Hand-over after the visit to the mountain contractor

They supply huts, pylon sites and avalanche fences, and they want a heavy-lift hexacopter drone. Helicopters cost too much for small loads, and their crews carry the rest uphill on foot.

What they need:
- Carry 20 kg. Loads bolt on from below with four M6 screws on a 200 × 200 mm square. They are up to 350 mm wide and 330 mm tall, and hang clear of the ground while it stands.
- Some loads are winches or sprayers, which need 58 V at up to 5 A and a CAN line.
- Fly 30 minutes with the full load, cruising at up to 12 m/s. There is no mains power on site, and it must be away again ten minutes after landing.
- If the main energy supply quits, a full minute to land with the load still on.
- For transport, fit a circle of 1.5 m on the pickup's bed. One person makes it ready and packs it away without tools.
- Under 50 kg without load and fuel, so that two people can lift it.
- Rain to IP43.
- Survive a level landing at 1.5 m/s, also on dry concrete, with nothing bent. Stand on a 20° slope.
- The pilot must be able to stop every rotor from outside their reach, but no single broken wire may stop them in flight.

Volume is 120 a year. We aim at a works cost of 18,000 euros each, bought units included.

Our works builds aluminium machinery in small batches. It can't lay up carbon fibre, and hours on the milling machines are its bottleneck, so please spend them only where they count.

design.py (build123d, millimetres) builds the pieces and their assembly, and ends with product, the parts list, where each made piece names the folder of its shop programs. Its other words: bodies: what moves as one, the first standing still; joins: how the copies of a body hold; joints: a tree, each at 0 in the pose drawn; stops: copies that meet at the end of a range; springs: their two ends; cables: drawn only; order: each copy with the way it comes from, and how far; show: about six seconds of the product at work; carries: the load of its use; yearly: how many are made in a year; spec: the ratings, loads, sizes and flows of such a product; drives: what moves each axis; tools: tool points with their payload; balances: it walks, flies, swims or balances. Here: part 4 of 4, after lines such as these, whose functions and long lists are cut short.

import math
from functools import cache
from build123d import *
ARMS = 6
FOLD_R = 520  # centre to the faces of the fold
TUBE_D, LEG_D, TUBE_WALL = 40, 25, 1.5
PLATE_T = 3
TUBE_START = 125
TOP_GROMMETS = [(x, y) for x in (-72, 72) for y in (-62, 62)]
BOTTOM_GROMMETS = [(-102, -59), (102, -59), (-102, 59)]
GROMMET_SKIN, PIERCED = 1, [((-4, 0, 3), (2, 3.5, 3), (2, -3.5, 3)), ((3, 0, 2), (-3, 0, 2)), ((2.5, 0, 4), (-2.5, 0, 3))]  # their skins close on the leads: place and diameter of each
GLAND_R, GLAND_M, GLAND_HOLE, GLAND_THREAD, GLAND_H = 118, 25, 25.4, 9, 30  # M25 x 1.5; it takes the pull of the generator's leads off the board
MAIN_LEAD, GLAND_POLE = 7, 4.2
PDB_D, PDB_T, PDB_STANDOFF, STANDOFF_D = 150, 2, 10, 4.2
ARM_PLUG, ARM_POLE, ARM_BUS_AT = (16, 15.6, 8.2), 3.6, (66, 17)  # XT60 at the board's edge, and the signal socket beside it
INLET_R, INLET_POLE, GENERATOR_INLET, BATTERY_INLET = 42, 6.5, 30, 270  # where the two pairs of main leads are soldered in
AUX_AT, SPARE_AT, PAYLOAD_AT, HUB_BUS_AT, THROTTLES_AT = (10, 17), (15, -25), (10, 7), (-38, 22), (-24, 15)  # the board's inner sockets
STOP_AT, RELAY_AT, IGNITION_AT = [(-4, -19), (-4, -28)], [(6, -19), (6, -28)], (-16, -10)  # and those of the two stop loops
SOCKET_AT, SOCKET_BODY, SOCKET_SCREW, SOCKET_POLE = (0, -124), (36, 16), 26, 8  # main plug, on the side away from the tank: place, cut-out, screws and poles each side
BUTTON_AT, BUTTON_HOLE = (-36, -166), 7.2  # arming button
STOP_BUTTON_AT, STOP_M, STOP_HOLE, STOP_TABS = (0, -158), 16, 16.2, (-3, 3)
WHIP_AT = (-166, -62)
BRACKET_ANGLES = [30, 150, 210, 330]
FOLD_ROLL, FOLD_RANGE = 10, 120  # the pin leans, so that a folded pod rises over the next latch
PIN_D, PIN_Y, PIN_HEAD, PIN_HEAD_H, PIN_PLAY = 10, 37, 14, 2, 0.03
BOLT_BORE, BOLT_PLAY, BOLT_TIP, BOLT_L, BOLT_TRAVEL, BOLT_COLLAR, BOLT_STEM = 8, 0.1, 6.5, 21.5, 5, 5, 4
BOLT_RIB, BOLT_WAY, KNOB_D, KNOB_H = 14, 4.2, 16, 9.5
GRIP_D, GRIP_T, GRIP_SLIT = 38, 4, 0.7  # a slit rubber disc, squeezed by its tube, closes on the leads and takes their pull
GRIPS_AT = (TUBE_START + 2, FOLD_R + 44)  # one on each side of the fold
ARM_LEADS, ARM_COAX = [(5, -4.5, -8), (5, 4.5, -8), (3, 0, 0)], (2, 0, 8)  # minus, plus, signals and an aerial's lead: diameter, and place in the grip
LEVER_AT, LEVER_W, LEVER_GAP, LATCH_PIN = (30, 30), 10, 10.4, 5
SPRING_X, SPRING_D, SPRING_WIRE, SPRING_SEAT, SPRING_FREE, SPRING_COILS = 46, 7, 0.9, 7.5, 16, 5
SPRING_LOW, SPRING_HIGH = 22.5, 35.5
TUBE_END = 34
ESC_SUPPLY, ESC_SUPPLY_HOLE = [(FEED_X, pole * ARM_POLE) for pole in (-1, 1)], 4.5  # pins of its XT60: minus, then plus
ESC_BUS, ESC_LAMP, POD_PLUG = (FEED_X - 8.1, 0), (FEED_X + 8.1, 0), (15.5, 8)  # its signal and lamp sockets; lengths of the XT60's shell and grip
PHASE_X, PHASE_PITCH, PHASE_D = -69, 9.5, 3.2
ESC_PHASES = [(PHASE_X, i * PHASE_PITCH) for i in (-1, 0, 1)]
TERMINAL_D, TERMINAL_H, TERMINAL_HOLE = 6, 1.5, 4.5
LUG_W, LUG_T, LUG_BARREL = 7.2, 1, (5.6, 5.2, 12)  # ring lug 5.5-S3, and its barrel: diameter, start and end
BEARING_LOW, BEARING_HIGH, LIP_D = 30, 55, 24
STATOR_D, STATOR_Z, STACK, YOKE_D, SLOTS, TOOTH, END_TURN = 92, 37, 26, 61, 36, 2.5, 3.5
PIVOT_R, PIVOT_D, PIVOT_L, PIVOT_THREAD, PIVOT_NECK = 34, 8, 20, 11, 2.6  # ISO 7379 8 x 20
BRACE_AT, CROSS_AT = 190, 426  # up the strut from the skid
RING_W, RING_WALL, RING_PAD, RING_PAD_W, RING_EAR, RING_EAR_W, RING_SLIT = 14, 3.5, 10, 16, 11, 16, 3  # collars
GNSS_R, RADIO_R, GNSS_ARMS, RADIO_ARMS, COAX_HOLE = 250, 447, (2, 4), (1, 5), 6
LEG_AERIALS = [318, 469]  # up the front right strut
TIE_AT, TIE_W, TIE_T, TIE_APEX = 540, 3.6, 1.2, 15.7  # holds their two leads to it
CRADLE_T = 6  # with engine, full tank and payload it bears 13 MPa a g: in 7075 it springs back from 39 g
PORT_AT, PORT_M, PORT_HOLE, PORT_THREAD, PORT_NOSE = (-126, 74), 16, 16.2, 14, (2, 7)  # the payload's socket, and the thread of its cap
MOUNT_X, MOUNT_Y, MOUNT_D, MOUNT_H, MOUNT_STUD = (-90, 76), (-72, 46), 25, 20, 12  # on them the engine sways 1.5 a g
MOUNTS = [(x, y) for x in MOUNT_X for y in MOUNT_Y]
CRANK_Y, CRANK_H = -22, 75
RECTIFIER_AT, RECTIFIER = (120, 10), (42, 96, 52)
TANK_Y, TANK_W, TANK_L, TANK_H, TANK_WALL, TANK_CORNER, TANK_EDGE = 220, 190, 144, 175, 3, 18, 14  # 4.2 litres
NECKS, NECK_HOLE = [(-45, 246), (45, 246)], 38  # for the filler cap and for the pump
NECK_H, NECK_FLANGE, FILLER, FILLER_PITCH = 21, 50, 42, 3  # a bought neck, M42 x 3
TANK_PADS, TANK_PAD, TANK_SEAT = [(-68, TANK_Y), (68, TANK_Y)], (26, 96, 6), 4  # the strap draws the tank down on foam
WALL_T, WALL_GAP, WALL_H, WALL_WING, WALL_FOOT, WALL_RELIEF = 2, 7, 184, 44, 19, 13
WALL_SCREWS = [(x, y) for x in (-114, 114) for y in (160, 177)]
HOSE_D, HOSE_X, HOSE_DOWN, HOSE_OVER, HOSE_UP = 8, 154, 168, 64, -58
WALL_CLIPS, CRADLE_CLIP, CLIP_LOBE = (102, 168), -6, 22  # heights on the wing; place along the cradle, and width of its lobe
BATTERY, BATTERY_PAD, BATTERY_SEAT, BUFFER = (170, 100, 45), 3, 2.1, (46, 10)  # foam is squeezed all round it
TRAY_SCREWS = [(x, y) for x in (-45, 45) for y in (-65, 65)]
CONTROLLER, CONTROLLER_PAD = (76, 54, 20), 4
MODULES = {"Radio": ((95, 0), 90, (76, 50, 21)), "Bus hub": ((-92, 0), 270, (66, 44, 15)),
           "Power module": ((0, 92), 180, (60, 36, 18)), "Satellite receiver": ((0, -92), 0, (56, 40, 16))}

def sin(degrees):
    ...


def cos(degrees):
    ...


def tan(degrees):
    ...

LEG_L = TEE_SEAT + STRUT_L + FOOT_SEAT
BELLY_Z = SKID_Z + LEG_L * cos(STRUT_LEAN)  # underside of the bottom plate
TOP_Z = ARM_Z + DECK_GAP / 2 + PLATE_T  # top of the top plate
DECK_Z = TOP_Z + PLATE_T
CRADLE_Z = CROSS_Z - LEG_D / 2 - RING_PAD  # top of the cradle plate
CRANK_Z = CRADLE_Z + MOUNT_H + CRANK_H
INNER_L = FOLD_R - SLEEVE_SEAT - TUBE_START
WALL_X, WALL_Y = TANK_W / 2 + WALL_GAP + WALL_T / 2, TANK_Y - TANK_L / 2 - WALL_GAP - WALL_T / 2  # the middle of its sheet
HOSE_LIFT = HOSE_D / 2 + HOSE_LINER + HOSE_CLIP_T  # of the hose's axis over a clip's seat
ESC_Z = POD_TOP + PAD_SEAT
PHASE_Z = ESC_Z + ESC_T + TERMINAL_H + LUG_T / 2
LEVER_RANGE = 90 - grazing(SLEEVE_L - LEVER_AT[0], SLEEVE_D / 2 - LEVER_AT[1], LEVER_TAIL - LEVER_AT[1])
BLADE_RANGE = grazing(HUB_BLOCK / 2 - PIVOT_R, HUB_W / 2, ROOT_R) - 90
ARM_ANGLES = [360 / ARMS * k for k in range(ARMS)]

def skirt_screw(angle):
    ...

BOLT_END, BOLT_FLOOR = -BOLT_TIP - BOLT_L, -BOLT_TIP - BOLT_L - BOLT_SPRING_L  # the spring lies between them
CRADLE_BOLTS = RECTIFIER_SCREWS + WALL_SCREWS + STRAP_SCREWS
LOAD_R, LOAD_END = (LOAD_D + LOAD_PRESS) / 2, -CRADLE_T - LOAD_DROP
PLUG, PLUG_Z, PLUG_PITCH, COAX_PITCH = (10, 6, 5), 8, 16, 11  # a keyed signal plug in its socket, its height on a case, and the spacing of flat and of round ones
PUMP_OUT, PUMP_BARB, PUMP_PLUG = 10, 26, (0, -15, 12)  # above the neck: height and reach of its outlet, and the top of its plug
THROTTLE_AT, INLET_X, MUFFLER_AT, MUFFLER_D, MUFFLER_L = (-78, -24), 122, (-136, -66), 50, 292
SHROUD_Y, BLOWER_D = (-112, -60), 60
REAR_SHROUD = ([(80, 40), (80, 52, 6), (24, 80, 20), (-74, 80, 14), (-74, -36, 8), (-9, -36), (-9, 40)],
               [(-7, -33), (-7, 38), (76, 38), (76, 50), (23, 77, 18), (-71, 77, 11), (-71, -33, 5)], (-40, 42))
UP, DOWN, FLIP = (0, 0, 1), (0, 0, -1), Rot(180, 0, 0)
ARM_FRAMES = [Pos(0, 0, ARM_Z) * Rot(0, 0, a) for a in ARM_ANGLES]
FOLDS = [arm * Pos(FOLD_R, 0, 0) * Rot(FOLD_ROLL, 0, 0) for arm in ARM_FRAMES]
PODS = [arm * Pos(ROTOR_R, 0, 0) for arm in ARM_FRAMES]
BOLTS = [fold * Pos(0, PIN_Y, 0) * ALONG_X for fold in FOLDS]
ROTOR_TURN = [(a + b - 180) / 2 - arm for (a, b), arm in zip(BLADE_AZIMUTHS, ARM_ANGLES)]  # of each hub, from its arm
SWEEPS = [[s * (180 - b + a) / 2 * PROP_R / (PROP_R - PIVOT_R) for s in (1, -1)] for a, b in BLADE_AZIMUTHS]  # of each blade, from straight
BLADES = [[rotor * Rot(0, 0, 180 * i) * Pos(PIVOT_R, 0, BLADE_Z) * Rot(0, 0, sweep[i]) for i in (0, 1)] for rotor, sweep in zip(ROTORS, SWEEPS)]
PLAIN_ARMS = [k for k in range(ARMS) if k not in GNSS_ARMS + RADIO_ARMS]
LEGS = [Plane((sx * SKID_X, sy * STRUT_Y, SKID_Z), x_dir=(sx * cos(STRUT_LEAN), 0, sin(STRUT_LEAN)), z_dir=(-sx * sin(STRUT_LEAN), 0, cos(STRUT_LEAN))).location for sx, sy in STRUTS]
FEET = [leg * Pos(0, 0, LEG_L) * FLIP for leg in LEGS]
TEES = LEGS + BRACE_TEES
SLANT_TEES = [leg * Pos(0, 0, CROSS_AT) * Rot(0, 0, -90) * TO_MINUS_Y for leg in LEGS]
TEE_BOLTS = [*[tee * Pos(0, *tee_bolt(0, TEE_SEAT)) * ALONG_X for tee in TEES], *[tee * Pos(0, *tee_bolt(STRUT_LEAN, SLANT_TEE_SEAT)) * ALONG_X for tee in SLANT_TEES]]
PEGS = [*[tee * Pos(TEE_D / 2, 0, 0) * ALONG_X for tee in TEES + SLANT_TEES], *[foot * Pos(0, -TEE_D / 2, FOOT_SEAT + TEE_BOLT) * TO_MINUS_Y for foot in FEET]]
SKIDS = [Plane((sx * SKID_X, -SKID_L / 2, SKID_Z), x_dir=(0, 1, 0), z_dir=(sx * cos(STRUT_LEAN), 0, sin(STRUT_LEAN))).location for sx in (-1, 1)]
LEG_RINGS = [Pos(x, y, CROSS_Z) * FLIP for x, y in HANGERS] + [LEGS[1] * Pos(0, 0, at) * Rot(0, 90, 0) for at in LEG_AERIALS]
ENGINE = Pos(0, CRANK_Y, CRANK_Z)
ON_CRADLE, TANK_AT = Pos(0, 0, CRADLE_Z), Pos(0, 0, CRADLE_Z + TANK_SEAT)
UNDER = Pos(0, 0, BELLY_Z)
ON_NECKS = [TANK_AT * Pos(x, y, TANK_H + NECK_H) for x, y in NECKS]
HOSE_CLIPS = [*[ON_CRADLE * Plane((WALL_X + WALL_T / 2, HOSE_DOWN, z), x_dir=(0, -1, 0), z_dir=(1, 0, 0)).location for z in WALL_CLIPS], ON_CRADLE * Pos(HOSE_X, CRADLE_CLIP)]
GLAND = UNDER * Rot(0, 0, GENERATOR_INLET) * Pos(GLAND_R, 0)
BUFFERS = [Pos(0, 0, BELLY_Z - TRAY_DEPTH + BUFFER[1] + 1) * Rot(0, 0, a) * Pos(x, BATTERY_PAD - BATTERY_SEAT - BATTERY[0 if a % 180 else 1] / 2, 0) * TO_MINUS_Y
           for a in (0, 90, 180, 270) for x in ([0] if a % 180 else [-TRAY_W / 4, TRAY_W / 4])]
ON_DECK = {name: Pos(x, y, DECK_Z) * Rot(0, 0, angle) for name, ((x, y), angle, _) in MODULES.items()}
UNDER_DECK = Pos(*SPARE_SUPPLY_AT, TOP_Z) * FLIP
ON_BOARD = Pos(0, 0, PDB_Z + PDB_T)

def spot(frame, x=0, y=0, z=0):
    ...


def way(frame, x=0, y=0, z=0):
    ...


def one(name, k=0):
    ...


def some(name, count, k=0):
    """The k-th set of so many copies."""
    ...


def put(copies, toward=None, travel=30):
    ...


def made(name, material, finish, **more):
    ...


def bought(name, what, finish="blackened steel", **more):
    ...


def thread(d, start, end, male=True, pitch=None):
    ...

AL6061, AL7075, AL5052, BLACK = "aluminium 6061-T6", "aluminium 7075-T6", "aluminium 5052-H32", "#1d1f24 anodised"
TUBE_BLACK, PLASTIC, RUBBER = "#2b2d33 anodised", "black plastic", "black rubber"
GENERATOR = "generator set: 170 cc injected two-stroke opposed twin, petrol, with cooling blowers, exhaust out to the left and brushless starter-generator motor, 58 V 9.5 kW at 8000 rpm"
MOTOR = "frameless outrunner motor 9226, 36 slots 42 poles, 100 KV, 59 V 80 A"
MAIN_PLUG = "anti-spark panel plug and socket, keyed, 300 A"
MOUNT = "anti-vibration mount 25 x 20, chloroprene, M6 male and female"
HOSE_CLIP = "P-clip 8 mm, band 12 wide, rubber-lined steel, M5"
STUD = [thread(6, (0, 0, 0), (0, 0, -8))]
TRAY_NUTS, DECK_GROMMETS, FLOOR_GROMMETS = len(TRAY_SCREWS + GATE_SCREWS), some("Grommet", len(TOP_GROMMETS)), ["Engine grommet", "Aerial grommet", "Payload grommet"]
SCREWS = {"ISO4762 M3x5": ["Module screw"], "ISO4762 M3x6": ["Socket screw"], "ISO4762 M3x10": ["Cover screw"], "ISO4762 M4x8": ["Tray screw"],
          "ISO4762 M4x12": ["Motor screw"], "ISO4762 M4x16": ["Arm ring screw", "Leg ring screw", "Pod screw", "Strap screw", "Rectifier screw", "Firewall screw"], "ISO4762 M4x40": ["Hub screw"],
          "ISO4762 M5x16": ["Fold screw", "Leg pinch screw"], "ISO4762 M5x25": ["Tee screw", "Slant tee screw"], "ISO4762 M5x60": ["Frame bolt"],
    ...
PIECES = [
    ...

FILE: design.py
    *[made(name, AL6061, BLACK) for name in ("Root clamp", "Fold fork", "Fold tongue", "Pod housing", "Stator carrier", "Rotor bell", "Leg socket", "Tee", "Slant tee", "Arm ring", "Leg ring")],
    *[made(name, AL7075, TUBE_BLACK) for name in ("Inner tube", "GNSS tube", "Radio tube", "Strut")],
    *[made(name, AL6061, TUBE_BLACK) for name in ("Outer tube", "Brace", "Cross tube", "Skid")],
    *[made(name, AL5052, BLACK) for name in ("Canopy bracket", "Firewall", "Tank strap", "Battery tray", "Battery gate")],
    made("Heat shield", AL5052, "aluminium"),  # left bright, to throw the heat back
    *[made(name, "PPS-GF40", "#55585e plastic") for name in ("Blade CW", "Blade CCW")],
    *[made(name, "FR4", "green") for name in ("Distribution board", "Speed controller", "Lamp board")],
    *[made(name, "foam", "dark grey") for name in ("Controller pad", "Battery pad", "Battery cushion", "Battery buffer", "Tank pad", "Lens gasket")],
    made("Canopy", "ASA", "#e8362c plastic"), made("Controller cover", "PA6-GF30", PLASTIC), made("Phase barrier", "PA6-GF30 V0", PLASTIC), made("Lens", "PC", "#e9e9f0 plastic"), made("Fuel tank", "HDPE", PLASTIC),
    *[made(name, "rubber EPDM", RUBBER) for name in ("Arm collar", "Lead grip", "Phase comb")], made("Skid sleeve", "HDPE", "#8b8e93 plastic"), made("Thermal pad", "silicone", "dark grey"),
    made("Blade washer", "acetal (POM)", PLASTIC), *[made(name, AL6061, "aluminium") for name in ("Bearing spacer", "Shaft spacer")], *[made(name, "stainless steel 420", "stainless steel") for name in ("Fold pin", "Rotor shaft")],
    *[made(name, "stainless steel 304", "stainless steel") for name in ("Latch spring", "Lock spring")],
    *[made(name, "stainless steel 303", "stainless steel") for name in ("Lock bolt", "Blade bush", "Load nut")],
    *[bought(name, size) for size, names in SCREWS.items() for name in names],
    bought("Root dowel", "ISO2338 4x6", "stainless steel"), bought("Latch pin", "hardened dowel pin 5 m6 x 24, steel, ISO 8734", "ground steel", material="hardened steel, 60 HRC", grams=3.7),
    bought("Standoff", "STANDOFF M3x10", "stainless steel"), *[bought(name, "CLINCH M4", "zinc steel") for name in ("Canopy nut", "Tray nut")],
    bought("Controller washer", "plastic washer M3, 3.2 x 9 x 0.8, wide, nylon", "white plastic", material="nylon", grams=0.05),
    bought("Lock knob", "knurled nut M4, DIN 466, aluminium", BLACK, material="aluminium", grams=2.4, threads=[thread(BOLT_STEM, (0, 0, 0), (0, 0, KNOB_H), False)]),
    bought("Cable tie", "cable tie 3.6 x 140, nylon, 180 N", PLASTIC, material="pa66", grams=0.7, flexible=True),
    bought("Bulk capacitor", "hybrid polymer capacitor 390 uF 80 V, 8 mOhm, 9 A ripple, 135 C, 16 x 32", PLASTIC, material="aluminium", grams=9),  # bedded in silicone, which isn't drawn
    bought("Arming button", "sealed panel push button 12 V 1 A, M7", "stainless steel", material="stainless steel", grams=6, threads=[thread(7, (0, 0, 4), (0, 0, -PLATE_T), pitch=0.75)]),
    bought("Button nut", "panel nut M7 x 0.75", "stainless steel", material="stainless steel", grams=1, threads=[thread(7, (0, 0, 0), (0, 0, 2.5), False, 0.75)]),
    bought("Stop button", "sealed latching mushroom button M16, two breaking contacts, 60 V 1 A", "#c0281e plastic", material="PA6", grams=18, threads=[thread(STOP_M, (0, 0, 0), (0, 0, -12), pitch=1)]),
    bought("Payload socket", "sealed panel socket M16, keyed, four female touch-proof contacts, 60 V 7 A", "nickel", material="brass", grams=15,
           threads=[thread(PORT_M, (0, 0, 0), (0, 0, -PORT_THREAD), pitch=1), thread(PORT_M, (0, 0, PORT_NOSE[1]), (0, 0, PORT_NOSE[0]), pitch=1)]),
    bought("Payload cap", "sealing cap M16 x 1 for a panel socket", PLASTIC, material="PA6", grams=1.2, threads=[thread(PORT_M, (0, 0, PORT_NOSE[0] + 1), (0, 0, PORT_NOSE[1]), False, 1)]),
    *[bought(name, "panel nut M16 x 1", "nickel", material="brass", grams=2.8, threads=[thread(m, (0, 0, 0), (0, 0, 3), False, 1)]) for name, m in (("Stop nut", STOP_M), ("Payload nut", PORT_M))],
    *[bought(name, what, "yellow plastic", material="brass contacts in PA6", grams=4) for name, what in (
        ("Arm socket", "XT60PW board socket, 60 A"), ("Pod socket", "XT60 upright board socket, 60 A"), ("Arm plug", "XT60 plug, 60 A"), ("Pod plug", "XT60 plug, 60 A"))],
    bought("Phase terminal", "solder-in board terminal M3, 100 A", "nickel", material="brass", grams=0.45, threads=[thread(3, (0, 0, TERMINAL_H), (0, 0, -3), False)]),
    bought("Phase lug", "crimp ring lug 5.5-S3, M3, for 2.6 to 6.6 mm2, 7.2 wide, tinned", "nickel", material="copper", grams=1.4),
    bought("Bearing outer ring", "BEARING 6001", "steel"), bought("Bearing inner ring", "BEARING 6001", "steel"),
    bought("Shaft circlip", "shaft circlip DIN 471 12 x 1, groove 11.5 x 1.1", material="spring steel", grams=0.5),
    bought("Pin circlip", "shaft circlip DIN 471 10 x 1, groove 9.6 x 1.1", material="spring steel", grams=0.34),
    bought("Bore circlip", "bore circlip DIN 472 28 x 1.2, groove 29.4 x 1.3", material="spring steel", grams=1.8),
    bought("Wave washer", "wave spring washer 12 x 18 x 0.2, for 12 mm shaft, 25 N", "steel", material="spring steel", grams=0.22, flexible=True),
    bought("Fold bush", "flanged composite bush 10 x 12 x 9, flange 18", "bronze", material="mild steel strip with sintered bronze and PTFE lining", grams=3.3),
    bought("Blade screw", "shoulder screw 8 x 20, M6, ISO 7379, 12.9", material="alloy steel 12.9", grams=15, threads=[thread(6, (0, 0, -PIVOT_NECK), (0, 0, -PIVOT_THREAD))]),
    bought("Drag washer", "wave spring washer 8 x 14 x 0.15, for 8 mm shaft, 25 N", "steel", material="spring steel", grams=0.12, flexible=True),

    bought("Grommet", "push-in grommet with a tapered lip, hole 20, bore 15, panel 3", RUBBER, material="rubber", grams=2.2, flexible=True),
    *[bought(name, f"blind push-in grommet, hole 20, panel 3, its skin pierced for the {name.split()[0].lower()} leads", RUBBER, material="rubber", grams=2.4, flexible=True) for name in FLOOR_GROMMETS],
    bought("Edge seal", "self-adhesive edge seal, closed-cell EPDM channel for 3 mm sheet, 1.3 m, its ends glued", RUBBER, material="foam", grams=14),
    bought("Cable gland", "cable gland M25 x 1.5, 30 across flats, with insert for two leads of 7", PLASTIC, material="pa6", grams=16,
           threads=[thread(GLAND_M, (0, 0, 0), (0, 0, -GLAND_THREAD), pitch=1.5)]),
    bought("Gland nut", "gland lock nut M25 x 1.5, 32 across flats", PLASTIC, material="pa6", grams=2.8, threads=[thread(GLAND_M, (0, 0, 0), (0, 0, 6), False, 1.5)]),
    bought("Skid cap", "rubber ferrule over tube dia. 25", RUBBER, material="rubber", grams=15),
    bought("Mount foot", MOUNT, "zinc steel", material="zinc steel", grams=8.4, threads=[thread(6, (0, 0, 0), (0, 0, 6), False)]),
    bought("Mount rubber", MOUNT, RUBBER, material="rubber CR", grams=9.8, flexible=True),
    bought("Mount stud", MOUNT, "zinc steel", material="zinc steel", grams=10, threads=[thread(6, (0, 0, 0), (0, 0, -MOUNT_STUD))]),
    bought("Hose clip", HOSE_CLIP, "zinc steel", material="zinc steel", grams=4.9), bought("Clip liner", HOSE_CLIP, RUBBER, material="rubber", grams=0.9, flexible=True),
    bought("Stator stack", MOTOR, "steel", material="laminated silicon steel", grams=473),
    bought("Stator windings", MOTOR, "copper", material="copper, varnished", grams=255),
    bought("Magnet ring", MOTOR, "nickel", material="steel ring with neodymium magnets", grams=181),
    bought("Crankcase", GENERATOR, "#202127 paint", material="aluminium", grams=2650, threads=[thread(6, (x, y - CRANK_Y, -CRANK_H), (x, y - CRANK_Y, MOUNT_STUD + 2 - CRANK_H), False) for x, y in MOUNTS]),
    bought("Engine cylinder", GENERATOR, "aluminium", material="aluminium", grams=600),
    bought("Throttle body", GENERATOR, "aluminium", material="aluminium", grams=300),
    bought("Air shroud", GENERATOR, PLASTIC, material="PA6-GF30", grams=500), bought("Rear shroud", GENERATOR, PLASTIC, material="PA6-GF30", grams=260),
    bought("Muffler", GENERATOR, "#26282d paint", material="stainless steel", grams=800),
    bought("Alternator stator", GENERATOR, "copper", material="copper on silicon steel", grams=1800),
    bought("Alternator rotor", GENERATOR, "aluminium", material="steel and aluminium", grams=1500),
    bought("Rectifier", "starter and rectifier unit 58 V 165 A, with fuse and ignition cut", BLACK, material="aluminium", grams=520),
    bought("Battery", "lithium polymer battery 14S 51.8 V 5 Ah 60 C, with 250 A fuse, thermistor and protection board with 10 A charge limiter, current sensor and CAN", PLASTIC,
           material="lithium polymer", grams=1900),
    bought("Main socket", MAIN_PLUG, "yellow plastic", material="PA6", grams=14), bought("Main plug", MAIN_PLUG, "yellow plastic", material="PA6", grams=12),
    bought("Filler neck", "spin-weld filler neck M42 x 3, for a 38 mm hole", PLASTIC, material="HDPE", grams=14, threads=[thread(FILLER, (0, 0, NECK_H), (0, 0, 3), pitch=FILLER_PITCH)]),
    bought("Fuel cap", "fuel cap M42 x 3 with vent valve and NBR seal", PLASTIC, material="PA6", grams=18, threads=[thread(FILLER, (0, 0, -14), (0, 0, 0), False, FILLER_PITCH)]),
    bought("Fuel pickup", "in-tank fuel pump unit 12 V 20 W, 3 bar, on an M42 x 3 cap with NBR seal, with strainer, regulator, level probe, anti-siphon valve and steel outlet", PLASTIC, material="acetal", grams=170,
           threads=[thread(FILLER, (0, 0, -14), (0, 0, 0), False, FILLER_PITCH)]),
    bought("Flight controller", "flight controller with three inertial units, 5 V 4 W", "#3a3d44 paint", material="aluminium", grams=110),
    bought("Radio", "data and video radio 2.4 GHz and 915 MHz with fan and two stop relays on their own channel, 12 V 8 W", BLACK, material="aluminium", grams=120),
    bought("Bus hub", "CAN bus hub, 5 V 1 W", PLASTIC, material="ABS", grams=45),
    bought("Power module", "power module 59 V to 12 V and 5 V, 60 W, with fuse and ideal diodes at its outlets", BLACK, material="aluminium", grams=70),
    bought("Satellite receiver", "dual RTK satellite receiver, 5 V 2 W", BLACK, material="aluminium", grams=50),
    bought("GNSS aerial", "helical GNSS aerial, M6 stud", PLASTIC, material="ABS", grams=20, threads=STUD),
    bought("Radio aerial", "stub aerial 2.4 GHz, M6 stud", PLASTIC, material="ABS", grams=8, threads=STUD),
    bought("Video aerial", "mushroom aerial 2.4 GHz, M6 stud", PLASTIC, material="ABS", grams=18, threads=STUD),
    bought("Whip aerial", "swivel whip aerial 915 MHz, M6 stud", "#b9bcc0 plastic", material="ABS", grams=16, threads=[thread(6, (0, 0, 0), (0, 0, -6))]),
]


def inner_tube(k):
    return next(one(name, arms.index(k)) for name, arms in (("Inner tube", PLAIN_ARMS), ("GNSS tube", GNSS_ARMS), ("Radio tube", RADIO_ARMS)) if k in arms)


def blades(k):
    return some("Blade CCW" if k % 2 else "Blade CW", 2, k // 2)


def arm_bodies(k):
    n = k + 1
    outer = [one(name, k) for name in ("Fold tongue", "Latch spring", "Outer tube", "Pod housing", "Pod cross screw", "Thermal pad", "Speed controller", "Pod socket", "Pod plug", "Controller cover",
                                       "Phase barrier", "Phase comb", "Lamp board", "Lens gasket", "Lens", "Stator carrier", "Stator stack", "Stator windings", "Bearing spacer", "Bore circlip")]
    outer += [one(name, 2 * k + 1) for name in ("Fold screw", "Cross screw", "Latch pin", "Lead grip")]
    outer += [c for name, count in (("Fold bush", 2), ("Pod screw", 2), ("Lens screw", 2), ("Bearing outer ring", 2), ("Bulk capacitor", 2), ("Phase terminal", 3), ("Phase lug", 3), ("Terminal screw", 3),
                                      ("Controller washer", 4), ("Controller screw", 4), ("Cover screw", 4), ("Motor screw", 4)) for c in some(name, count, k)]
    rotor = [one(name, k) for name in ("Rotor bell", "Magnet ring", "Rotor shaft", "Shaft spacer", "Wave washer", "Shaft circlip", "Hub", "Hub plate")]
    rotor += [c for name, count in (("Bearing inner ring", 2), ("Blade screw", 2), ("Drag washer", 2), ("Hub screw", 4), ("Blade washer", 4)) for c in some(name, count, k)]
    return {f"arm {n}": outer, f"latch {n}": [one("Latch lever", k)], f"lock {n}": [one("Lock bolt", k), one("Lock knob", k)], f"rotor {n}": rotor,
            **{f"blade {n}{side}": [blade, bush] for side, blade, bush in zip("ab", blades(k), some("Blade bush", 2, k))}}


def stowed(k):
    """Both blades swung to lie back along the arm."""
    n = k + 1
    return {f"rotor {n}": round((270 - ROTOR_TURN[k]) % 360 - 180, 1), f"blade {n}a": round(88 - SWEEPS[k][0], 1), f"blade {n}b": round(-88 - SWEEPS[k][1], 1)}


def arm_joints(k):
    n, fold = k + 1, FOLDS[k]
    return [
        {"name": f"fold {n}", "type": "hinge", "on": "frame", "moves": f"arm {n}", "at": spot(fold, y=PIN_Y), "axis": way(fold, z=1), "range": [0, FOLD_RANGE],
         "after": {f"lock {n}": BOLT_TRAVEL, f"latch {n}": round(LEVER_RANGE, 2), **stowed(k)}, "holds_by": [one("Latch lever", k), one("Latch pin", 2 * k)]},
        {"name": f"latch {n}", "type": "hinge", "on": f"arm {n}", "moves": f"latch {n}", "at": spot(fold, LEVER_AT[0], 0, LEVER_AT[1]), "axis": way(fold, y=1), "range": [0, round(LEVER_RANGE, 2)]},
        {"name": f"lock {n}", "type": "slide", "on": "frame", "moves": f"lock {n}", "at": spot(BOLTS[k], z=BOLT_END), "axis": way(fold, x=-1), "range": [0, BOLT_TRAVEL]},
        {"name": f"rotor {n}", "type": "hinge", "on": f"arm {n}", "moves": f"rotor {n}", "at": spot(PODS[k], z=BEARING_HIGH), "axis": list(UP)},
        *[{"name": f"blade {n}{side}", "type": "hinge", "on": f"rotor {n}", "moves": f"blade {n}{side}", "at": spot(BLADES[k][i]), "axis": list(UP),
           "range": [round(s * BLADE_RANGE - SWEEPS[k][i], 2) for s in (-1, 1)], "holds_by": [one("Blade washer", 4 * k + 2 + i), blades(k)[i]]} for i, side in enumerate("ab")],
    ]


def arm_stops(k):
    n, halves = k + 1, [one("Fold tongue", k), one("Fold fork", k)]
    return [*[{"joint": f"fold {n}", "at": angle, "between": halves} for angle in (0, FOLD_RANGE)],
            *[{"joint": f"latch {n}", "at": angle, "between": [one("Latch lever", k), other]} for angle, other in ((0, one("Latch pin", 2 * k)), (round(LEVER_RANGE, 2), one("Fold tongue", k)))],
            *[{"joint": f"lock {n}", "at": drawn, "between": [one(name, k), one("Fold fork", k)]} for drawn, name in ((0, "Lock knob"), (BOLT_TRAVEL, "Lock bolt"))],
            *[{"joint": joint["name"], "at": angle, "between": [blade, one("Hub", k)]} for joint, blade in zip(arm_joints(k)[-2:], blades(k)) for angle in joint["range"]]]


def arm_joins(k):
    lower, upper = some("Root clamp", 2, k)
    return [
        [one("Root dowel", k), lower, "press"], [inner_tube(k), lower, "clamp"], [inner_tube(k), upper, "clamp"], [one("Arm collar", k), inner_tube(k), "press"],
        # In the fold's sleeves epoxy fills the play that the pinch leaves near the shoulder
        *[[*pair, join] for pair in ((inner_tube(k), one("Fold fork", k)), (one("Outer tube", k), one("Fold tongue", k))) for join in ("glue", "clamp")],
        [one("Outer tube", k), one("Pod housing", k), "clamp"], *[[blade, bush, "overmould"] for blade, bush in zip(blades(k), some("Blade bush", 2, k))],
        [one("Latch pin", 2 * k), one("Fold fork", k), "press"], [one("Latch pin", 2 * k + 1), one("Fold tongue", k), "press"],
        *[[bush, one("Fold tongue", k), "press"] for bush in some("Fold bush", 2, k)],
        [one("Stator stack", k), one("Stator carrier", k), "glue"], [one("Magnet ring", k), one("Rotor bell", k), "glue"], [one("Rotor shaft", k), one("Rotor bell", k), "press"],
        *[[ring, one("Stator carrier", k), "press"] for ring in some("Bearing outer ring", 2, k)],
        [one("Bore circlip", k), one("Stator carrier", k), "snap"], [one("Shaft circlip", k), one("Rotor shaft", k), "snap"], [one("Pin circlip", k), one("Fold pin", k), "snap"],
        [one("Arm socket", k), "Distribution board-1", "solder"], *[[part, one("Speed controller", k), "solder"] for part in [one("Pod socket", k), *some("Bulk capacitor", 2, k), *some("Phase terminal", 3, k)]],
        [one("Phase comb", k), one("Controller cover", k), "glue"], [one("Lead grip", 2 * k), inner_tube(k), "press"], [one("Lead grip", 2 * k + 1), one("Outer tube", k), "press"],
        [one("Arm plug", k), one("Arm socket", k), "press"], [one("Pod plug", k), one("Pod socket", k), "press"],  # plugged by hand and held by their sprung contacts
    ]


def leg_joins(i):
    strut, side, end = one("Strut", i), i % 2, i // 2
    return [[strut, one("Leg socket", i), "clamp"], [strut, one("Tee", i), "clamp"], [strut, one("Tee", 4 + i), "clamp"], [strut, one("Slant tee", i), "clamp"],
            [one("Skid", side), one("Tee", i), "clamp"], [one("Brace", side), one("Tee", 4 + i), "clamp"], [one("Cross tube", end), one("Slant tee", i), "clamp"],
            [one("Cross tube", end), one("Leg ring", i), "clamp"],
            [one("Skid cap", i), one("Skid", side), "press"]]  # the cap is stretched on by hand


def clinch_joins():
    # The sheet flows into the knurl and undercut of each, which aren't drawn
    return [*[[nut, "Bottom plate-1", "press"] for nut in some("Standoff", 4) + some("Tray nut", TRAY_NUTS)], *[[one("Canopy nut", i), one("Canopy bracket", i), "press"] for i in range(4)]]


def arm_steps(k):
    """Motor, pod, outer arm and whole arm, each built aside."""
    n, fold, arm = k + 1, FOLDS[k], ARM_FRAMES[k]
    out, back, side, fold_side, fold_up, fold_down = way(arm, x=1), way(arm, x=-1), way(arm, y=-1), way(fold, y=-1), way(fold, z=1), way(fold, z=-1)
    bearings = [[one("Bearing outer ring", 2 * k + i), one("Bearing inner ring", 2 * k + i)] for i in (0, 1)]
    ringed = GNSS_ARMS + RADIO_ARMS
    aerial = []
    if k in ringed:
        i = ringed.index(k)
        aerial = [put(one("Arm ring", i), back, INNER_L), put(one("Arm ring screw", i), side), put(one("GNSS aerial" if i < 2 else "Radio aerial", i % 2), UP)]
    return [
        {"group": f"rotor {n}", "steps": [put(one("Rotor bell", k)), put(one("Rotor shaft", k), UP, 60), put(one("Magnet ring", k), DOWN, 40), put(one("Wave washer", k), DOWN, 40)]},
        {"group": f"motor {n}", "steps": [
            put(one("Stator carrier", k)), put(bearings[0], UP, 45), put([one("Bearing spacer", k), one("Shaft spacer", k)], UP, 35), put(bearings[1], UP), put(one("Bore circlip", k), UP),
            put([one("Stator stack", k), one("Stator windings", k)], UP, 35), put(f"@rotor {n}", UP, 50), put(one("Shaft circlip", k), DOWN)]},
        {"group": f"controller {n}", "steps": [
            put(one("Speed controller", k)), put(some("Bulk capacitor", 2, k) + some("Phase terminal", 3, k), UP), put(one("Pod socket", k), DOWN), put(one("Pod plug", k), DOWN)]},
        {"group": f"cover {n}", "steps": [put(one("Controller cover", k)), put(one("Phase comb", k), DOWN)]},
        {"group": f"pod {n}", "steps": [put(one("Pod housing", k)), put(f"@motor {n}", UP), put(some("Motor screw", 4, k), DOWN, 60)]},
        {"group": f"outer tube {n}", "steps": [put(one("Outer tube", k)), put(one("Lead grip", 2 * k + 1), back, 45)]},
        {"group": f"outer arm {n}", "steps": [
            put(one("Fold tongue", k)), put(one("Fold bush", 2 * k), fold_up), put(one("Fold bush", 2 * k + 1), fold_down), put(f"@outer tube {n}", out, 60),
            put([one("Cross screw", 2 * k + 1), one("Fold screw", 2 * k + 1)], fold_side, 40), put(f"@pod {n}", out, 230), put([one("Pod cross screw", k), *some("Pod screw", 2, k)], side, 60),
            # Now the leads are drawn up through the feed, and plugged into the controller before it is laid down
            put(one("Thermal pad", k), UP, 60), put(some("Controller washer", 4, k), UP, 60), put(f"@controller {n}", UP, 70), put(one("Phase barrier", k), UP, 60), put(some("Controller screw", 4, k), UP, 60),
            put(some("Phase lug", 3, k), UP, 60), put(some("Terminal screw", 3, k), UP, 60), put(f"@cover {n}", UP, 60), put(some("Cover screw", 4, k), UP, 60),
            put(one("Lamp board", k), out), put(one("Lens gasket", k), out), put(one("Lens", k), out), put(some("Lens screw", 2, k), out)]},
        {"group": f"arm {n}", "steps": [
            put(one("Fold fork", k)), put(one("Latch pin", 2 * k), fold_side, 40), put(one("Lock spring", k), out, 65), put(one("Lock bolt", k), out, 90), put(one("Lock knob", k), back),
            put(inner_tube(k), back, 60), put([one("Cross screw", 2 * k), one("Fold screw", 2 * k)], fold_side, 40),
            *aerial, put(one("Arm collar", k), back, 110), put(one("Lead grip", 2 * k), back, 15), put(f"@outer arm {n}", out), put(one("Fold pin", k), fold_up, 75), put(one("Pin circlip", k), fold_down),
            put(one("Latch spring", k), fold_up), put(one("Latch lever", k), fold_up), put(one("Latch pin", 2 * k + 1), fold_side, 40)]},
    ]


def propeller_steps(k):
    washers = some("Blade washer", 4, k)
    moulded = [{"group": blade, "steps": [put(bush), put(blade, UP)]} for blade, bush in zip(blades(k), some("Blade bush", 2, k))]
    return [*moulded, *[put(copies, UP, 45) for copies in (one("Hub", k), washers[:2], *[f"@{blade}" for blade in blades(k)], washers[2:], some("Drag washer", 2, k), one("Hub plate", k),
                                                           some("Hub screw", 4, k) + some("Blade screw", 2, k))]]


def bolt_steps(tees):
    """The bolt and nut through the sockets of these tees; the slant ones are numbered after the others."""
    return [put(one(name, i), way(TEE_BOLTS[i], z=s), 45) for i in tees for name, s in (("Tee bolt", 1), ("Tee nut", -1))]


def peg_steps(pegs):
    return [put(one("Peg screw", i), way(PEGS[i], z=1), 15) for i in pegs]


def cross_steps(end):
    """A cross tube with its two hangers and its two tees."""
    left, right = 2 * end, 2 * end + 1
    return {"group": f"cross tube {end + 1}", "steps": [put(one("Cross tube", end)), *[put(one(name, i), (s, 0, 0), 60) for name in ("Leg ring", "Slant tee") for i, s in ((left, -1), (right, 1))],
                                                        put([one("Leg ring screw", left), one("Leg ring screw", right)], (0, 1, 0)), *bolt_steps([len(TEES) + left, len(TEES) + right])]}


def side_steps(side):
    """A brace and a skid, each with its tees, pushed up the two struts of one side."""
    front, rear, down = side, side + 2, way(LEGS[side], z=-1)
    ends = ((front, (0, -1, 0)), (rear, (0, 1, 0)))
    tees = [front, rear, 4 + front, 4 + rear]
    return [{"group": f"brace {side + 1}", "steps": [put(one("Brace", side)), *[put(one("Tee", 4 + i), toward, 40) for i, toward in ends], *bolt_steps(tees[2:])]},
            {"group": f"skid {side + 1}", "steps": [put(one("Skid", side)), *[put(one(name, i), toward, 260) for name in ("Tee", "Skid sleeve", "Skid cap") for i, toward in ends],
                                                    put([one("Skid screw", i) for i, _ in ends], way(SKIDS[side], z=1), 15)]},
            put(f"@brace {side + 1}", down, BRACE_AT), put(f"@skid {side + 1}", down, 40),
            *peg_steps(tees), *bolt_steps(tees[:2]), *[put(one("Tee screw", i), way(TEES[i], x=1), 40) for i in tees]]


ENGINE_PARTS = [one(name) for name in ("Crankcase", "Throttle body", "Air shroud", "Rear shroud", "Muffler", "Alternator stator", "Alternator rotor")] + some("Engine cylinder", 2)
GATE_BUFFER = one("Battery buffer", len(BUFFERS) - 1)
OUT_LEFT = [[-330, 0, 0], [-950, 0, -150]]  # the battery goes in last, between the left legs, and comes out the same way
ORDER = [
    *[step for k in range(ARMS) for step in arm_steps(k)],
    *[cross_steps(end) for end in (0, 1)],
    {"group": "generator", "steps": [put(ENGINE_PARTS), *[put([one("Mount stud", i), one("Mount rubber", i), one("Mount foot", i)], DOWN, 45) for i in range(4)]]},
    {"group": "tank", "steps": [put("Fuel tank-1"), put(some("Filler neck", 2), UP), put("Fuel pickup-1", UP, 190), put("Fuel cap-1", UP)]},
    {"group": "cradle", "steps": [
        put("Cradle plate-1"), put(some("Load nut", 4), UP), put("Payload socket-1", DOWN), put("Payload nut-1", UP), put("Payload cap-1", DOWN),
        put("@cross tube 1", UP, 60), put("@cross tube 2", UP, 60), put("Heat shield-1", DOWN), put(some("Shield screw", 2), DOWN), put(some("Hanger screw", 2), DOWN),
        put("Rectifier-1", UP, 70), put(some("Rectifier screw", 2), UP, 70), put("Firewall-1", UP, 200), put(some("Firewall screw", len(WALL_SCREWS)), UP, 200),
        *[step for i, screw in enumerate([*some("Clip screw", len(WALL_CLIPS)), "Lobe screw-1"]) for step in (
            put(screw, way(HOSE_CLIPS[i], z=-1)), put([one("Hose clip", i), one("Clip liner", i)], way(HOSE_CLIPS[i], z=1)), put(one("Clip nut", i), way(HOSE_CLIPS[i], z=1)))],
        put(some("Tank pad", 2), UP, 60), put("@tank", UP, 220), put("Tank strap-1", UP, 220), put(some("Strap screw", 4), UP, 220), put(some("Cradle nut", len(CRADLE_BOLTS)), DOWN),
        put("Strut-2", way(LEGS[1], z=-1), 260), put("Leg ring-6", way(LEGS[1], z=1), 200), put("Leg ring-5", way(LEGS[1], z=-1), 350),
        put(["Leg ring screw-5", "Leg ring screw-6"], way(LEG_RINGS[4], y=-1)), put(some("Video aerial", 2), way(LEG_RINGS[4], z=1)),
        put("@generator", way(LEGS[1], z=1), 300), put(some("Mount screw", 4), DOWN)]},
    {"group": "distribution board", "steps": [put("Distribution board-1"), put(some("Arm socket", ARMS), UP)]},
    *[{"group": f"bracket {i + 1}", "steps": [put(one("Canopy bracket", i)), put(one("Canopy nut", i), way(skirt_screw(a), z=-1))]} for i, a in enumerate(BRACKET_ANGLES)],
    put("Bottom plate-1"), put(some("Standoff", 4), DOWN), put(some("Tray nut", TRAY_NUTS), UP), put([one(name) for name in FLOOR_GROMMETS], UP), put("Cable gland-1", DOWN), put("Gland nut-1", UP),
    {"put": ["Edge seal-1"], "in_place": "wound"}, put(some("Leg socket", 4), DOWN), put(some("Leg screw", 8), UP),
    *[put(f"@bracket {i + 1}", UP) for i in range(4)], put(some("Bracket screw", 8), UP), put("@distribution board", UP), put(some("Board screw", 4), UP),
    put("Main socket-1", DOWN), put(some("Socket screw", 2), DOWN), put("Arming button-1", UP), put("Button nut-1", DOWN), put("Whip aerial-1", DOWN), put("Whip nut-1", UP),
    put("Stop button-1", DOWN, 40), put("Stop nut-1", UP, 40),
    *[step for k in range(ARMS) for step in (
        {"group": f"lower clamp {k + 1}", "steps": [put(one("Root clamp", 2 * k)), put(one("Root dowel", k), DOWN)]},
        put(f"@lower clamp {k + 1}", UP, 50), put(one("Arm plug", k), way(ARM_FRAMES[k], x=1), 20), put(f"@arm {k + 1}", UP, 60), put(one("Root clamp", 2 * k + 1), UP, 50))],
    put("Top plate-1", UP, 100), put(some("Frame bolt", 4 * ARMS), UP, 70), put(some("Frame nut", 4 * ARMS), DOWN, 70),
    {"group": "lined tray", "steps": [put("Battery tray-1"), put("Battery pad-1", UP, 60), put([c for c in some("Battery buffer", len(BUFFERS)) if c != GATE_BUFFER], UP, 60)]},
    put("Battery cushion-1", DOWN, 60), put("@lined tray", DOWN, 60), put(some("Tray screw", len(TRAY_SCREWS)), DOWN, 60),
    put("@cradle", way(LEGS[1], z=-1), 300), *[put(one("Strut", i), way(LEGS[i], z=-1), 280) for i in (0, 2, 3)],
    *[put(one("Leg pinch screw", i), way(FEET[i], y=-1), 18) for i in range(4)], *[put(one("Slant tee screw", i), way(SLANT_TEES[i], x=1), 40) for i in range(4)],
    *peg_steps(range(len(TEES), len(PEGS))), *side_steps(0), *side_steps(1),
    {"group": "avionics", "steps": [put("Avionics deck-1"), put(DECK_GROMMETS, UP), put("Controller pad-1", UP), put("Flight controller-1", UP),
                                    put([one(name) for name in MODULES], UP), put(some("Module screw", 8), UP),
                                    put("Power module-2", DOWN), put(some("Module screw", 10)[8:], DOWN)]},
    put("@avionics", UP, 80), put(some("Deck screw", ARMS), UP), {"put": ["Cable tie-1"], "in_place": "tied"},
    put("Canopy-1", UP, 140), *[put(one("Canopy screw", i), way(skirt_screw(a), z=1)) for i, a in enumerate(BRACKET_ANGLES)],
    *[step for k in range(ARMS) for step in propeller_steps(k)],
    {"group": "gate", "steps": [put("Battery gate-1"), put(GATE_BUFFER, (1, 0, 0))]},
    {"put": ["Battery-1"], "path": OUT_LEFT}, {"put": ["@gate"], "path": [[-10, 0, 0], [0, 0, -10], *OUT_LEFT]}, put(some("Tray screw", TRAY_NUTS)[len(TRAY_SCREWS):], DOWN, 20),
    {"put": ["Main plug-1"], "path": [[0, 0, -26], [0, -1200, 0]]},
]

# ---------------------------------------------------------------- cables
# Supply rails
#   58 V, 130 A in hover at 66 kg and 360 A peak: generator through its fused rectifier (165 A), and the battery (300 A, fused at 250 A) through the main plug; 16 mm2 leads to the distribution board.
#     The battery's own board lets 10 A in at most, and reports its current and charge by a CAN lead to the hub.
#   58 V, 22 A in hover and 60 A peak for each arm: an 80 A fuse on the distribution board, two 6 mm2 leads with an XT60 plug at each end, the speed controller.
#   58 V, 5 A: payload socket, from a fused outlet of the distribution board that RUN switches; its CAN lead comes from the hub. The three small fuses break 1,500 A.
#   12 V, 4 A and 5 V, 3 A: two power modules, each from a fused outlet of its own on the distribution board; through their diodes either alone feeds all. 12 V feeds the radio; 5 V the flight controller, and through it hub and receiver.
#   12 V, 0.3 A and 3.3 V, 0.1 A in each pod: the speed controller's own converters, for its gate drivers, its processor and the lamp.
# Consumers
#   Rotor motors: three 4 mm2 phase leads each, with ring lugs on the speed controller (44 A in hover, 80 A peak), which finds the rotor's angle from their voltage.
#     Its six-core signal lead brings the orders twice, by CAN and by a pulse line of its own from the flight controller: either alone flies the rotor.
#   Lamps: plugged twin lead from the speed controller. Starter-generator: three 16 mm2 leads to the rectifier, which also starts it.
#   Engine's controller: CAN lead from the hub, and its supply from the rectifier. It feeds both blowers (the front one is plugged into it), the injector and throttle, and the fuel pump,
#     which runs only while the crankshaft turns, and whose lead brings back the fuel's level. Radio fan: inside the radio. Inertial units: inside the flight controller.
#   Aerials: coaxial leads to the receiver and the radio. Arming button: twin lead to the hub.
# Stop loops
#   There are two, each with its own feed, plugs and leads, one contact of the stop button and one of the radio's stop relays; a relay is closed unless it is ordered open.
#   Through a diode either loop alone holds up the RUN line of the distribution board, and with it the gate supply of each speed controller, the ignition, the fuel pump and the payload's outlet.
#   A capacitor at each of these bridges 0.2 s. So no bounce and no single break stops the rotors; the flight controller reads both loops, and arms only if both are whole.
#   Button or radio opens both, and all is dead, with no processor between. The pilot stops and releases by radio, from outside the rotors; the button locks the aircraft while it is handled.
RED, GREY = "red rubber", "grey rubber"
BEND = 3.4  # diameters
COIL_R, COIL_TURNS, COIL_END = 12.5, 3, FOLD_R - 140  # in the inner tube the arm's leads lie in a loose coil, which gives the fold its slack
CONDUIT_D, CONDUIT_IN, FOLD_SPAN = 14, 110, 20  # through the fold they run in a springy conduit, which slides in the inner tube and pushes them back as the arm is spread
BUNDLE = [(-2.6, -1.2), (2.6, -1.2), (0, 2.2)]  # their places in it
TOP, DECK = Pos(0, 0, TOP_Z), Pos(0, 0, DECK_Z)


def inside(frame, *points):
    return [(frame * Pos(*point)).position for point in points]


def station(body, point, direction):
    return [body, [round(v, 2) for v in point], [round(v, 3) for v in direction.normalized()]]


def run(d, corners, body="frame"):
    """Straight from corner to corner, with round bends."""
    ways = [(b - a).normalized() for a, b in zip(corners, corners[1:])]
    stations = [(corners[0], ways[0])]
    for corner, a, b in zip(corners[1:], ways, ways[1:]):
        reach = BEND * d * tan(a.get_angle(b) / 2)
        stations += [(corner - a * reach, a), (corner + b * reach, b)]
    return [station(body, *pair) for pair in stations + [(corners[-1], ways[-1])]]


def cable(d, finish, *corners, body="frame"):
    return {"d": d, "finish": finish, "through": run(d, [point for part in corners for point in part], body)}


def ease(u):
    return u * u * (3 - 2 * u) if u < 1 else 1


def coil(arm, y, z, angle, count=18):
    """Out of its place in the grip at the tube's root, and round."""
    start = GRIPS_AT[0] + GRIP_T + 2

    def point(u):
        phase, out = angle + 360 * COIL_TURNS * ease(u), ease(5 * u)
        return inside(arm, (start + u * (COIL_END - start), y + out * (COIL_R * cos(phase) - y), z + out * (COIL_R * sin(phase) - z)))[0]
    return [station("frame", point(i / count), point(i / count + 0.001) - point(i / count - 0.001)) for i in range(count + 1)]


def arm_cables(k):
    arm, pod, body, board = ARM_FRAMES[k], PODS[k], f"arm {k + 1}", ON_BOARD * Rot(0, 0, ARM_ANGLES[k])
    outward, plug_end = Vector(way(arm, x=1)), PDB_D / 2 + ARM_PLUG[0]
    plug_z = ESC_Z - sum(POD_PLUG)
    leads = [(finish, (plug_end, y, ARM_PLUG[2] / 2), angle, (x, y, plug_z)) for finish, angle, (x, y) in zip((RUBBER, RED), (250, 290), ESC_SUPPLY)]
    leads.append((GREY, (ARM_BUS_AT[0] + 2, ARM_BUS_AT[1], 2), 335, (*ESC_BUS, ESC_Z - 4)))

    def along(places):
        return [station("frame" if r < FOLD_R else body, *inside(arm, (r, y, z)), outward) for r, y, z in places]

    def through_fold(y, z):
        return along((FOLD_R + x, y, z) for x in (-CONDUIT_IN, -FOLD_SPAN, FOLD_SPAN))

    def into_pod(d, end):
        x, y, z = end
        low = min(0, z - BEND * d - 0.1)
        return run(d, inside(pod, (x - 120, y, low), (x, y, low), end), body)
    return [
        *[{"d": d, "finish": finish, "through": [station("frame", *inside(board, start), outward), *along([(TUBE_START, y, z)]), *coil(arm, y, z, angle), *through_fold(*place),
                                                 *along([(GRIPS_AT[1], y, z), (GRIPS_AT[1] + GRIP_T, y, z)]), *into_pod(d, end)]}
          for (d, y, z), place, (finish, start, angle, end) in zip(ARM_LEADS, BUNDLE, leads)],
        {"d": CONDUIT_D, "finish": PLASTIC, "through": through_fold(0, 0)},
        *[cable(PHASE_D, RUBBER, inside(pod, (x + LUG_BARREL[1] + 1, y, PHASE_Z), (-44, y, PHASE_Z), (-35, y, STATOR_Z - 4.5)), body=body) for x, y in ESC_PHASES],
        cable(2, GREY, inside(pod, (*ESC_LAMP, ESC_Z - 4), (*ESC_LAMP, 0), (TUBE_END, 0, 0)), body=body),
    ]


def round_socket(name, end, place, *after):
    """Out of a round socket at one end of a module, in the module's own frame."""
    x = end * (MODULES[name][2][0] / 2 + PLUG[1])
    return inside(ON_DECK[name], (x, place * COAX_PITCH, PLUG_Z), *[(x + end * out, place * COAX_PITCH, PLUG_Z) for out in after])


def down_grommet(i, shift, depth):
    x, y = TOP_GROMMETS[i]
    return inside(DECK, (x + shift[0], y + shift[1], PLUG_Z)) + inside(TOP, (x + shift[0], y + shift[1], -depth))


def out_to_aerial(k, r):
    return inside(ARM_FRAMES[k], (TUBE_START - 14, *ARM_COAX[1:]), (r, *ARM_COAX[1:]), (r, 0, TUBE_D / 2 + 2))


def patch_lead(name, place):
    """From a module's flat plug across to the flight controller's."""
    (x, y), angle, (_, width, _) = MODULES[name]
    start, end, rise = width / 2 + PLUG[1], math.hypot(x, y) - CONTROLLER[0 if x else 1] / 2 - PLUG[1], PLUG_Z + CONTROLLER_PAD
    return cable(3, GREY, inside(ON_DECK[name], *[(place * PLUG_PITCH, v, z) for v, z in ((start, PLUG_Z), (start + 5, PLUG_Z), (end - 5, rise), (end, rise))]))


def main_lead(angle, pole, far, side):
    """From its hole in the distribution board, in an arch."""
    return inside(ON_BOARD * Rot(0, 0, angle), (INLET_R, pole * INLET_POLE, 0), (INLET_R, pole * INLET_POLE, 29), (far, pole * side, 29))


def to_board(place, height):
    return inside(ON_BOARD, (*place, height), (*place, 4))


def to_engine(lead, start, height):
    """Down through the front left grommet of the bottom plate, and into the engine's controller."""
    x, y, _ = PIERCED[0][lead]
    return inside(WELLS[0], (x, y, start), (x, y, CRANK_Z + height - BELLY_Z)) + inside(ENGINE, (-62, BOTTOM_GROMMETS[0][1] + y - CRANK_Y, height))


def to_payload(lead, start):
    shift = PIERCED[2][lead][0]
    return inside(WELLS[2], (shift, 0, start), (shift, 0, -70)) + inside(ON_CRADLE, *[(PORT_AT[0] + shift, PORT_AT[1], z) for z in (60, PORT_THREAD - CRADLE_T)])

def fuel_hose():
    beside, top, inlet = WALL_X + WALL_T / 2 + HOSE_LIFT, TANK_SEAT + TANK_H + NECK_H + PUMP_OUT, MOUNT_H + CRANK_H + THROTTLE_AT[1]
    return cable(HOSE_D, "yellow rubber", inside(ON_NECKS[1], (PUMP_BARB, 0, PUMP_OUT)), inside(
        ON_CRADLE, (beside, NECKS[1][1], top), (beside, HOSE_DOWN, top), (beside, HOSE_DOWN, HOSE_OVER), (HOSE_X, 82, HOSE_OVER), (HOSE_X, 22, HOSE_LIFT),
        (HOSE_X, HOSE_UP, HOSE_LIFT), (HOSE_X, HOSE_UP, inlet), (INLET_X, HOSE_UP, inlet)))


FRONT_LEFT, REAR_LEFT, FRONT_RIGHT, REAR_RIGHT = range(4)
RECTIFIER_TOP = Pos(*RECTIFIER_AT, CRADLE_Z + RECTIFIER[2])
WELLS = [Pos(x, y, BELLY_Z) for x, y in BOTTOM_GROMMETS]
CABLES = [
    *[lead for k in range(ARMS) for lead in arm_cables(k)],
    *[lead for pole, finish in ((-1, RUBBER), (1, RED)) for lead in (
        cable(MAIN_LEAD, finish, main_lead(GENERATOR_INLET, pole, GLAND_R, GLAND_POLE), inside(GLAND, (0, pole * GLAND_POLE, -GLAND_H - 12)),
              inside(RECTIFIER_TOP, (4, 30 + 4 * pole, 70), (4, 30 + 4 * pole, 0))),
        cable(MAIN_LEAD, finish, main_lead(BATTERY_INLET, pole, -SOCKET_AT[1], SOCKET_POLE), inside(UNDER, (SOCKET_POLE * pole, SOCKET_AT[1], 14))),
        cable(MAIN_LEAD, finish, inside(UNDER, (SOCKET_POLE * pole, SOCKET_AT[1], -17), (SOCKET_POLE * pole, SOCKET_AT[1], -45 - 4 * pole),
                                        (-72 - 4.5 * pole, SOCKET_AT[1], -45 - 4 * pole), (-72 - 4.5 * pole, -BATTERY[1] / 2, -40))))],
    *[cable(MAIN_LEAD, "orange rubber", inside(ENGINE, (-71.6, y, 0), (-71.6, y, 62), (110, y, 62)), inside(RECTIFIER_TOP, (110 - RECTIFIER_AT[0], y + CRANK_Y - RECTIFIER_AT[1], 0))) for y in (23, 30, 37)],
    cable(4, GREY, inside(RECTIFIER_TOP, (-13, -30, 0)), inside(ENGINE, (RECTIFIER_AT[0] - 13, 2, 62), (14, 2, 62))),
    cable(3, GREY, inside(ENGINE, (14, -50, 55), (111, -50, 55), (111, -50, -12))),
    cable(3, GREY, inside(ENGINE, (REAR_SHROUD[2][0], 12, 73), (REAR_SHROUD[2][0], -SHROUD_Y[1], 73))),
    cable(4, GREY, inside(ENGINE, (14, 7, 74), (70, 7, 74), (94, 56, 74), (94, 118, 74)), inside(ON_NECKS[1], (20, -100, 28), (*PUMP_PLUG[:2], 28), PUMP_PLUG)),
    fuel_hose(),
    *[patch_lead(name, place) for name, places in (("Radio", [0]), ("Bus hub", [0]), ("Satellite receiver", [0]), ("Power module", [-1, 0])) for place in places],
    cable(3, RED, inside(ON_DECK["Power module"], (-PLUG_PITCH, 24, PLUG_Z)), inside(DECK, (PLUG_PITCH, 52, PLUG_Z), (50, 48, PLUG_Z), (52, PLUG_PITCH, PLUG_Z), (64, PLUG_PITCH, PLUG_Z))),
    cable(4, RED, round_socket("Power module", -1, 1, 12), down_grommet(REAR_RIGHT, (-3, 3), 22), inside(ON_BOARD, (*AUX_AT, 26), (*AUX_AT, 10))),
    # The second power module: its supply, and its leads up through the front right grommet to the flight controller and to the radio
    # The supply is made 150 longer than drawn, so that it can be plugged in before the deck is laid down; its slack lies over the distribution board
    cable(4, RED, inside(UNDER_DECK, (-36, COAX_PITCH, PLUG_Z), (-50, COAX_PITCH, PLUG_Z)), inside(ON_BOARD, (*SPARE_AT, 10))),
    cable(2, RED, inside(UNDER_DECK, (0, 24, PLUG_Z), (0, 28, PLUG_Z), (3.5, 44, PLUG_Z)), inside(DECK, (68.5, -58, 12), (16, -47, 12), (16, -33, 12))),
    cable(2, RED, inside(UNDER_DECK, (16, 24, PLUG_Z), (16, 28, PLUG_Z), (12, 44.5, PLUG_Z)),
          inside(DECK, (77, -58.5, 16), (54, -48, 16), (54, 3, 16), (54, 12.8, PLUG_Z), (64, 12.8, PLUG_Z))),
    cable(3, GREY, round_socket("Bus hub", -1, 1, 9), down_grommet(REAR_LEFT, (3, -2), 14), inside(ON_BOARD, (*HUB_BUS_AT, 28), (*HUB_BUS_AT, 4))),
    cable(3, GREY, round_socket("Bus hub", -1, 0, 12), down_grommet(REAR_LEFT, (-2, 3), 14), inside(TOP, (-36, -40, -14), (*BUTTON_AT, -14)), inside(UNDER, (*BUTTON_AT, 19))),
    cable(3, GREY, round_socket("Bus hub", 1, 1, 6), down_grommet(FRONT_LEFT, (-3, 3), 20), to_engine(0, 22, 76)),
    cable(3, RED, to_board(IGNITION_AT, 22)[::-1], to_engine(1, 34, 70)),
    cable(3, GREY, round_socket("Bus hub", 1, 0, 16), down_grommet(FRONT_LEFT, (-4, -1), 14), inside(WELLS[0], (*PIERCED[0][2][:2], 28), (*PIERCED[0][2][:2], -28), (2, 21, -28)), inside(UNDER, (-BATTERY[0] / 2, -38, -28))),
    cable(3, GREY, inside(DECK, (-PLUG_PITCH, CONTROLLER[1] / 2 + PLUG[1], PLUG_Z + CONTROLLER_PAD), (-PLUG_PITCH, 48, PLUG_Z + CONTROLLER_PAD)), down_grommet(REAR_LEFT, (3, 3), 14), to_board(THROTTLES_AT, 27)),
    *[cable(2, RED, inside(UNDER, *[(STOP_BUTTON_AT[0], STOP_BUTTON_AT[1] + tab, z) for z in (33, PDB_STANDOFF + PDB_T + height)]), to_board(place, height))
      for tab, place, height in zip(STOP_TABS, STOP_AT, (36, 33))],
    cable(2, RED, round_socket("Radio", 1, -1, 18), down_grommet(REAR_RIGHT, (4, -3), 7), to_board(RELAY_AT[0], 34)),
    cable(2, RED, inside(ON_DECK["Radio"], *[(-PLUG_PITCH, y, PLUG_Z) for y in (31, 40)]), inside(DECK, (55, -50, PLUG_Z)), down_grommet(FRONT_RIGHT, (-4.5, 0), 9), to_board(RELAY_AT[1], 32)),
    cable(4, RED, inside(ON_BOARD, (*PAYLOAD_AT, 10), (*PAYLOAD_AT, 24)), to_payload(0, 36)),
    cable(3, GREY, round_socket("Bus hub", -1, -1, 16), down_grommet(REAR_LEFT, (-3, -3), 14), to_payload(1, 26)),
    *[cable(2, RUBBER, round_socket("Satellite receiver", -1, place, 14), down_grommet(FRONT_LEFT, shift, 14), *via, out_to_aerial(k, GNSS_R))
      for k, place, shift, via in ((GNSS_ARMS[0], 1, (3, 2), [inside(TOP, (-48, 70, -14))]), (GNSS_ARMS[1], 0, (0, -4), [inside(TOP, (-50, -78, -16))]))],
    *[cable(2, RUBBER, round_socket("Radio", -side, 1, 5), down_grommet(i, (0, 3 * side), 14), inside(TOP, (50, -78 * side, -16)), out_to_aerial(k, RADIO_R))
      for k, i, side in ((RADIO_ARMS[0], REAR_RIGHT, -1), (RADIO_ARMS[1], FRONT_RIGHT, 1))],
    cable(2, RUBBER, round_socket("Radio", 1, 0, 12), down_grommet(REAR_RIGHT, (3.5, 2), 8), inside(TOP, (0, 4, -8), (*WHIP_AT, -8)), inside(UNDER, (*WHIP_AT, 6))),
    *[cable(2, RUBBER, round_socket("Radio", -1, -i, 12 + 4 * i), down_grommet(FRONT_RIGHT, (3 - 4 * i, -1 - 3 * i), 22), inside(WELLS[1], *[(*PIERCED[1][i][:2], z) for z in (20, -25)]),
            inside(LEGS[1], *[(2.2 * i - 1.1, y, z) for y, z in ((20, LEG_L - 75), (13.5, TIE_AT + 25), (13.5, TIE_AT - 25), (20, TIE_AT - 50), (20, height))],
                   (LEG_D / 2 + RING_PAD + 5, 20, height), (LEG_D / 2 + RING_PAD + 5, 6, height))) for i, height in enumerate(LEG_AERIALS)],
]

TURNS = [1 if k % 2 else -1 for k in range(ARMS)]  # neighbours turn opposite ways
EVERY = range(1, ARMS + 1)

product = {
    "name": "Heavy-lift hybrid hexacopter",
    "yearly": 120,
    "pieces": {name: entry for piece in PIECES for name, entry in piece.items()},
    "bodies": {"frame": ["Bottom plate-1"], "alternator": ["Alternator rotor-1"], **{name: copies for k in range(ARMS) for name, copies in arm_bodies(k).items()}},
    "joins": [*[join for k in range(ARMS) for join in arm_joins(k)], *[join for i in range(4) for join in leg_joins(i)], *clinch_joins(),
              *[[one("Arm ring", i), inner_tube(k), "clamp"] for i, k in enumerate(GNSS_ARMS + RADIO_ARMS)], ["Leg ring-5", "Strut-2", "clamp"], ["Leg ring-6", "Strut-2", "clamp"],
              ["Controller pad-1", "Avionics deck-1", "glue"], ["Flight controller-1", "Controller pad-1", "glue"], ["Battery cushion-1", "Bottom plate-1", "glue"],
              *[[foam, "Battery gate-1" if foam == GATE_BUFFER else "Battery tray-1", "glue"] for foam in ["Battery pad-1", *some("Battery buffer", len(BUFFERS))]],
              *[[foam, "Cradle plate-1", "glue"] for foam in some("Tank pad", 2)], ["Cable tie-1", "Strut-2", "tie"],
              *[[neck, "Fuel tank-1", "weld"] for neck in some("Filler neck", 2)], *[[nut, "Cradle plate-1", "press"] for nut in some("Load nut", 4)],
              ["Main plug-1", "Main socket-1", "press"],  # plugged by hand and held by its sprung contacts
              *[[one(name), "Bottom plate-1", "snap"] for name in FLOOR_GROMMETS], *[[grommet, "Avionics deck-1", "snap"] for grommet in DECK_GROMMETS], ["Edge seal-1", "Bottom plate-1", "glue"]],
    "joints": [*[joint for k in range(ARMS) for joint in arm_joints(k)],
               {"name": "generator", "type": "hinge", "on": "frame", "moves": "alternator", "at": spot(ENGINE), "axis": [1, 0, 0]}],
    "stops": [stop for k in range(ARMS) for stop in arm_stops(k)],
    "springs": [*[{"copy": one("Latch spring", k), "from": [f"arm {k + 1}", spot(fold, SPRING_X, 0, SPRING_LOW)], "to": [f"latch {k + 1}", spot(fold, SPRING_X, 0, SPRING_HIGH)]} for k, fold in enumerate(FOLDS)],
                *[{"copy": one("Lock spring", k), "from": ["frame", spot(bolt, z=BOLT_FLOOR)], "to": [f"lock {k + 1}", spot(bolt, z=BOLT_END)]} for k, bolt in enumerate(BOLTS)]],
    # 100 rpm/V gives 0.095 N m an ampere. A hover at 66 kg takes 108 N a rotor: 4.2 N m at 2,540 rpm. The 7.6 N m of 80 A lift 195 N at 3,400 rpm
    "drives": [*[{"joint": f"rotor {k + 1}", "by": [one("Stator stack", k), one("Magnet ring", k)], "rated": 4.4, "peak": 7.6, "speed": 3900 * 6} for k in range(ARMS)],
               # The alternator drives this joint only to start the engine, which then turns it; the piston isn't drawn
               {"joint": "generator", "by": ["Alternator stator-1", "Alternator rotor-1"], "rated": 12.3, "peak": 14, "speed": 8000 * 6}],
    "tools": [{"on": "Cradle plate-1", "at": [0, 0, round(CRADLE_Z + LOAD_END, 1)], "payload_kg": 20}],
    "carries": [{"on": some("Load nut", 4), "newtons": 200}],
    "balances": True,
    "cables": CABLES,
    "order": ORDER,
    "show": [
        {"move": {"generator": 720, **{f"rotor {k + 1}": 180 * TURNS[k] for k in range(ARMS)}, **{f"blade {k + 1}{side}": -SWEEPS[k][i] for k in range(ARMS) for i, side in enumerate("ab")}}, "seconds": 1},
        {"move": {"generator": 3600, **{f"rotor {k + 1}": 1440 * TURNS[k] + stowed(k)[f"rotor {k + 1}"] for k in range(ARMS)}}, "seconds": 3, "steady": True},
        {"move": {**{name: angle for k in range(ARMS) for name, angle in stowed(k).items() if "blade" in name}, **{f"latch {n}": round(LEVER_RANGE, 2) for n in EVERY},
                  **{f"lock {n}": BOLT_TRAVEL for n in EVERY}}, "seconds": 1},
        {"move": {f"fold {n}": FOLD_RANGE for n in EVERY}, "seconds": 2},
        {"move": {f"{name} {n}": 0 for n in EVERY for name in ("lock", "latch")}, "seconds": 0.5},
    ],
    "spec": {"grams": 38000, "volts": 58, "watts": 7500, "ip": 43, "mates": [["Cradle plate-1", "holes 200"]],
             "flows": [{"of": "petrol", "bar": 0, "in": spot(ON_NECKS[0], z=-NECK_H), "out": spot(ON_NECKS[1], PUMP_BARB - 2, 0, PUMP_OUT), "bore": 2.5}]},
}
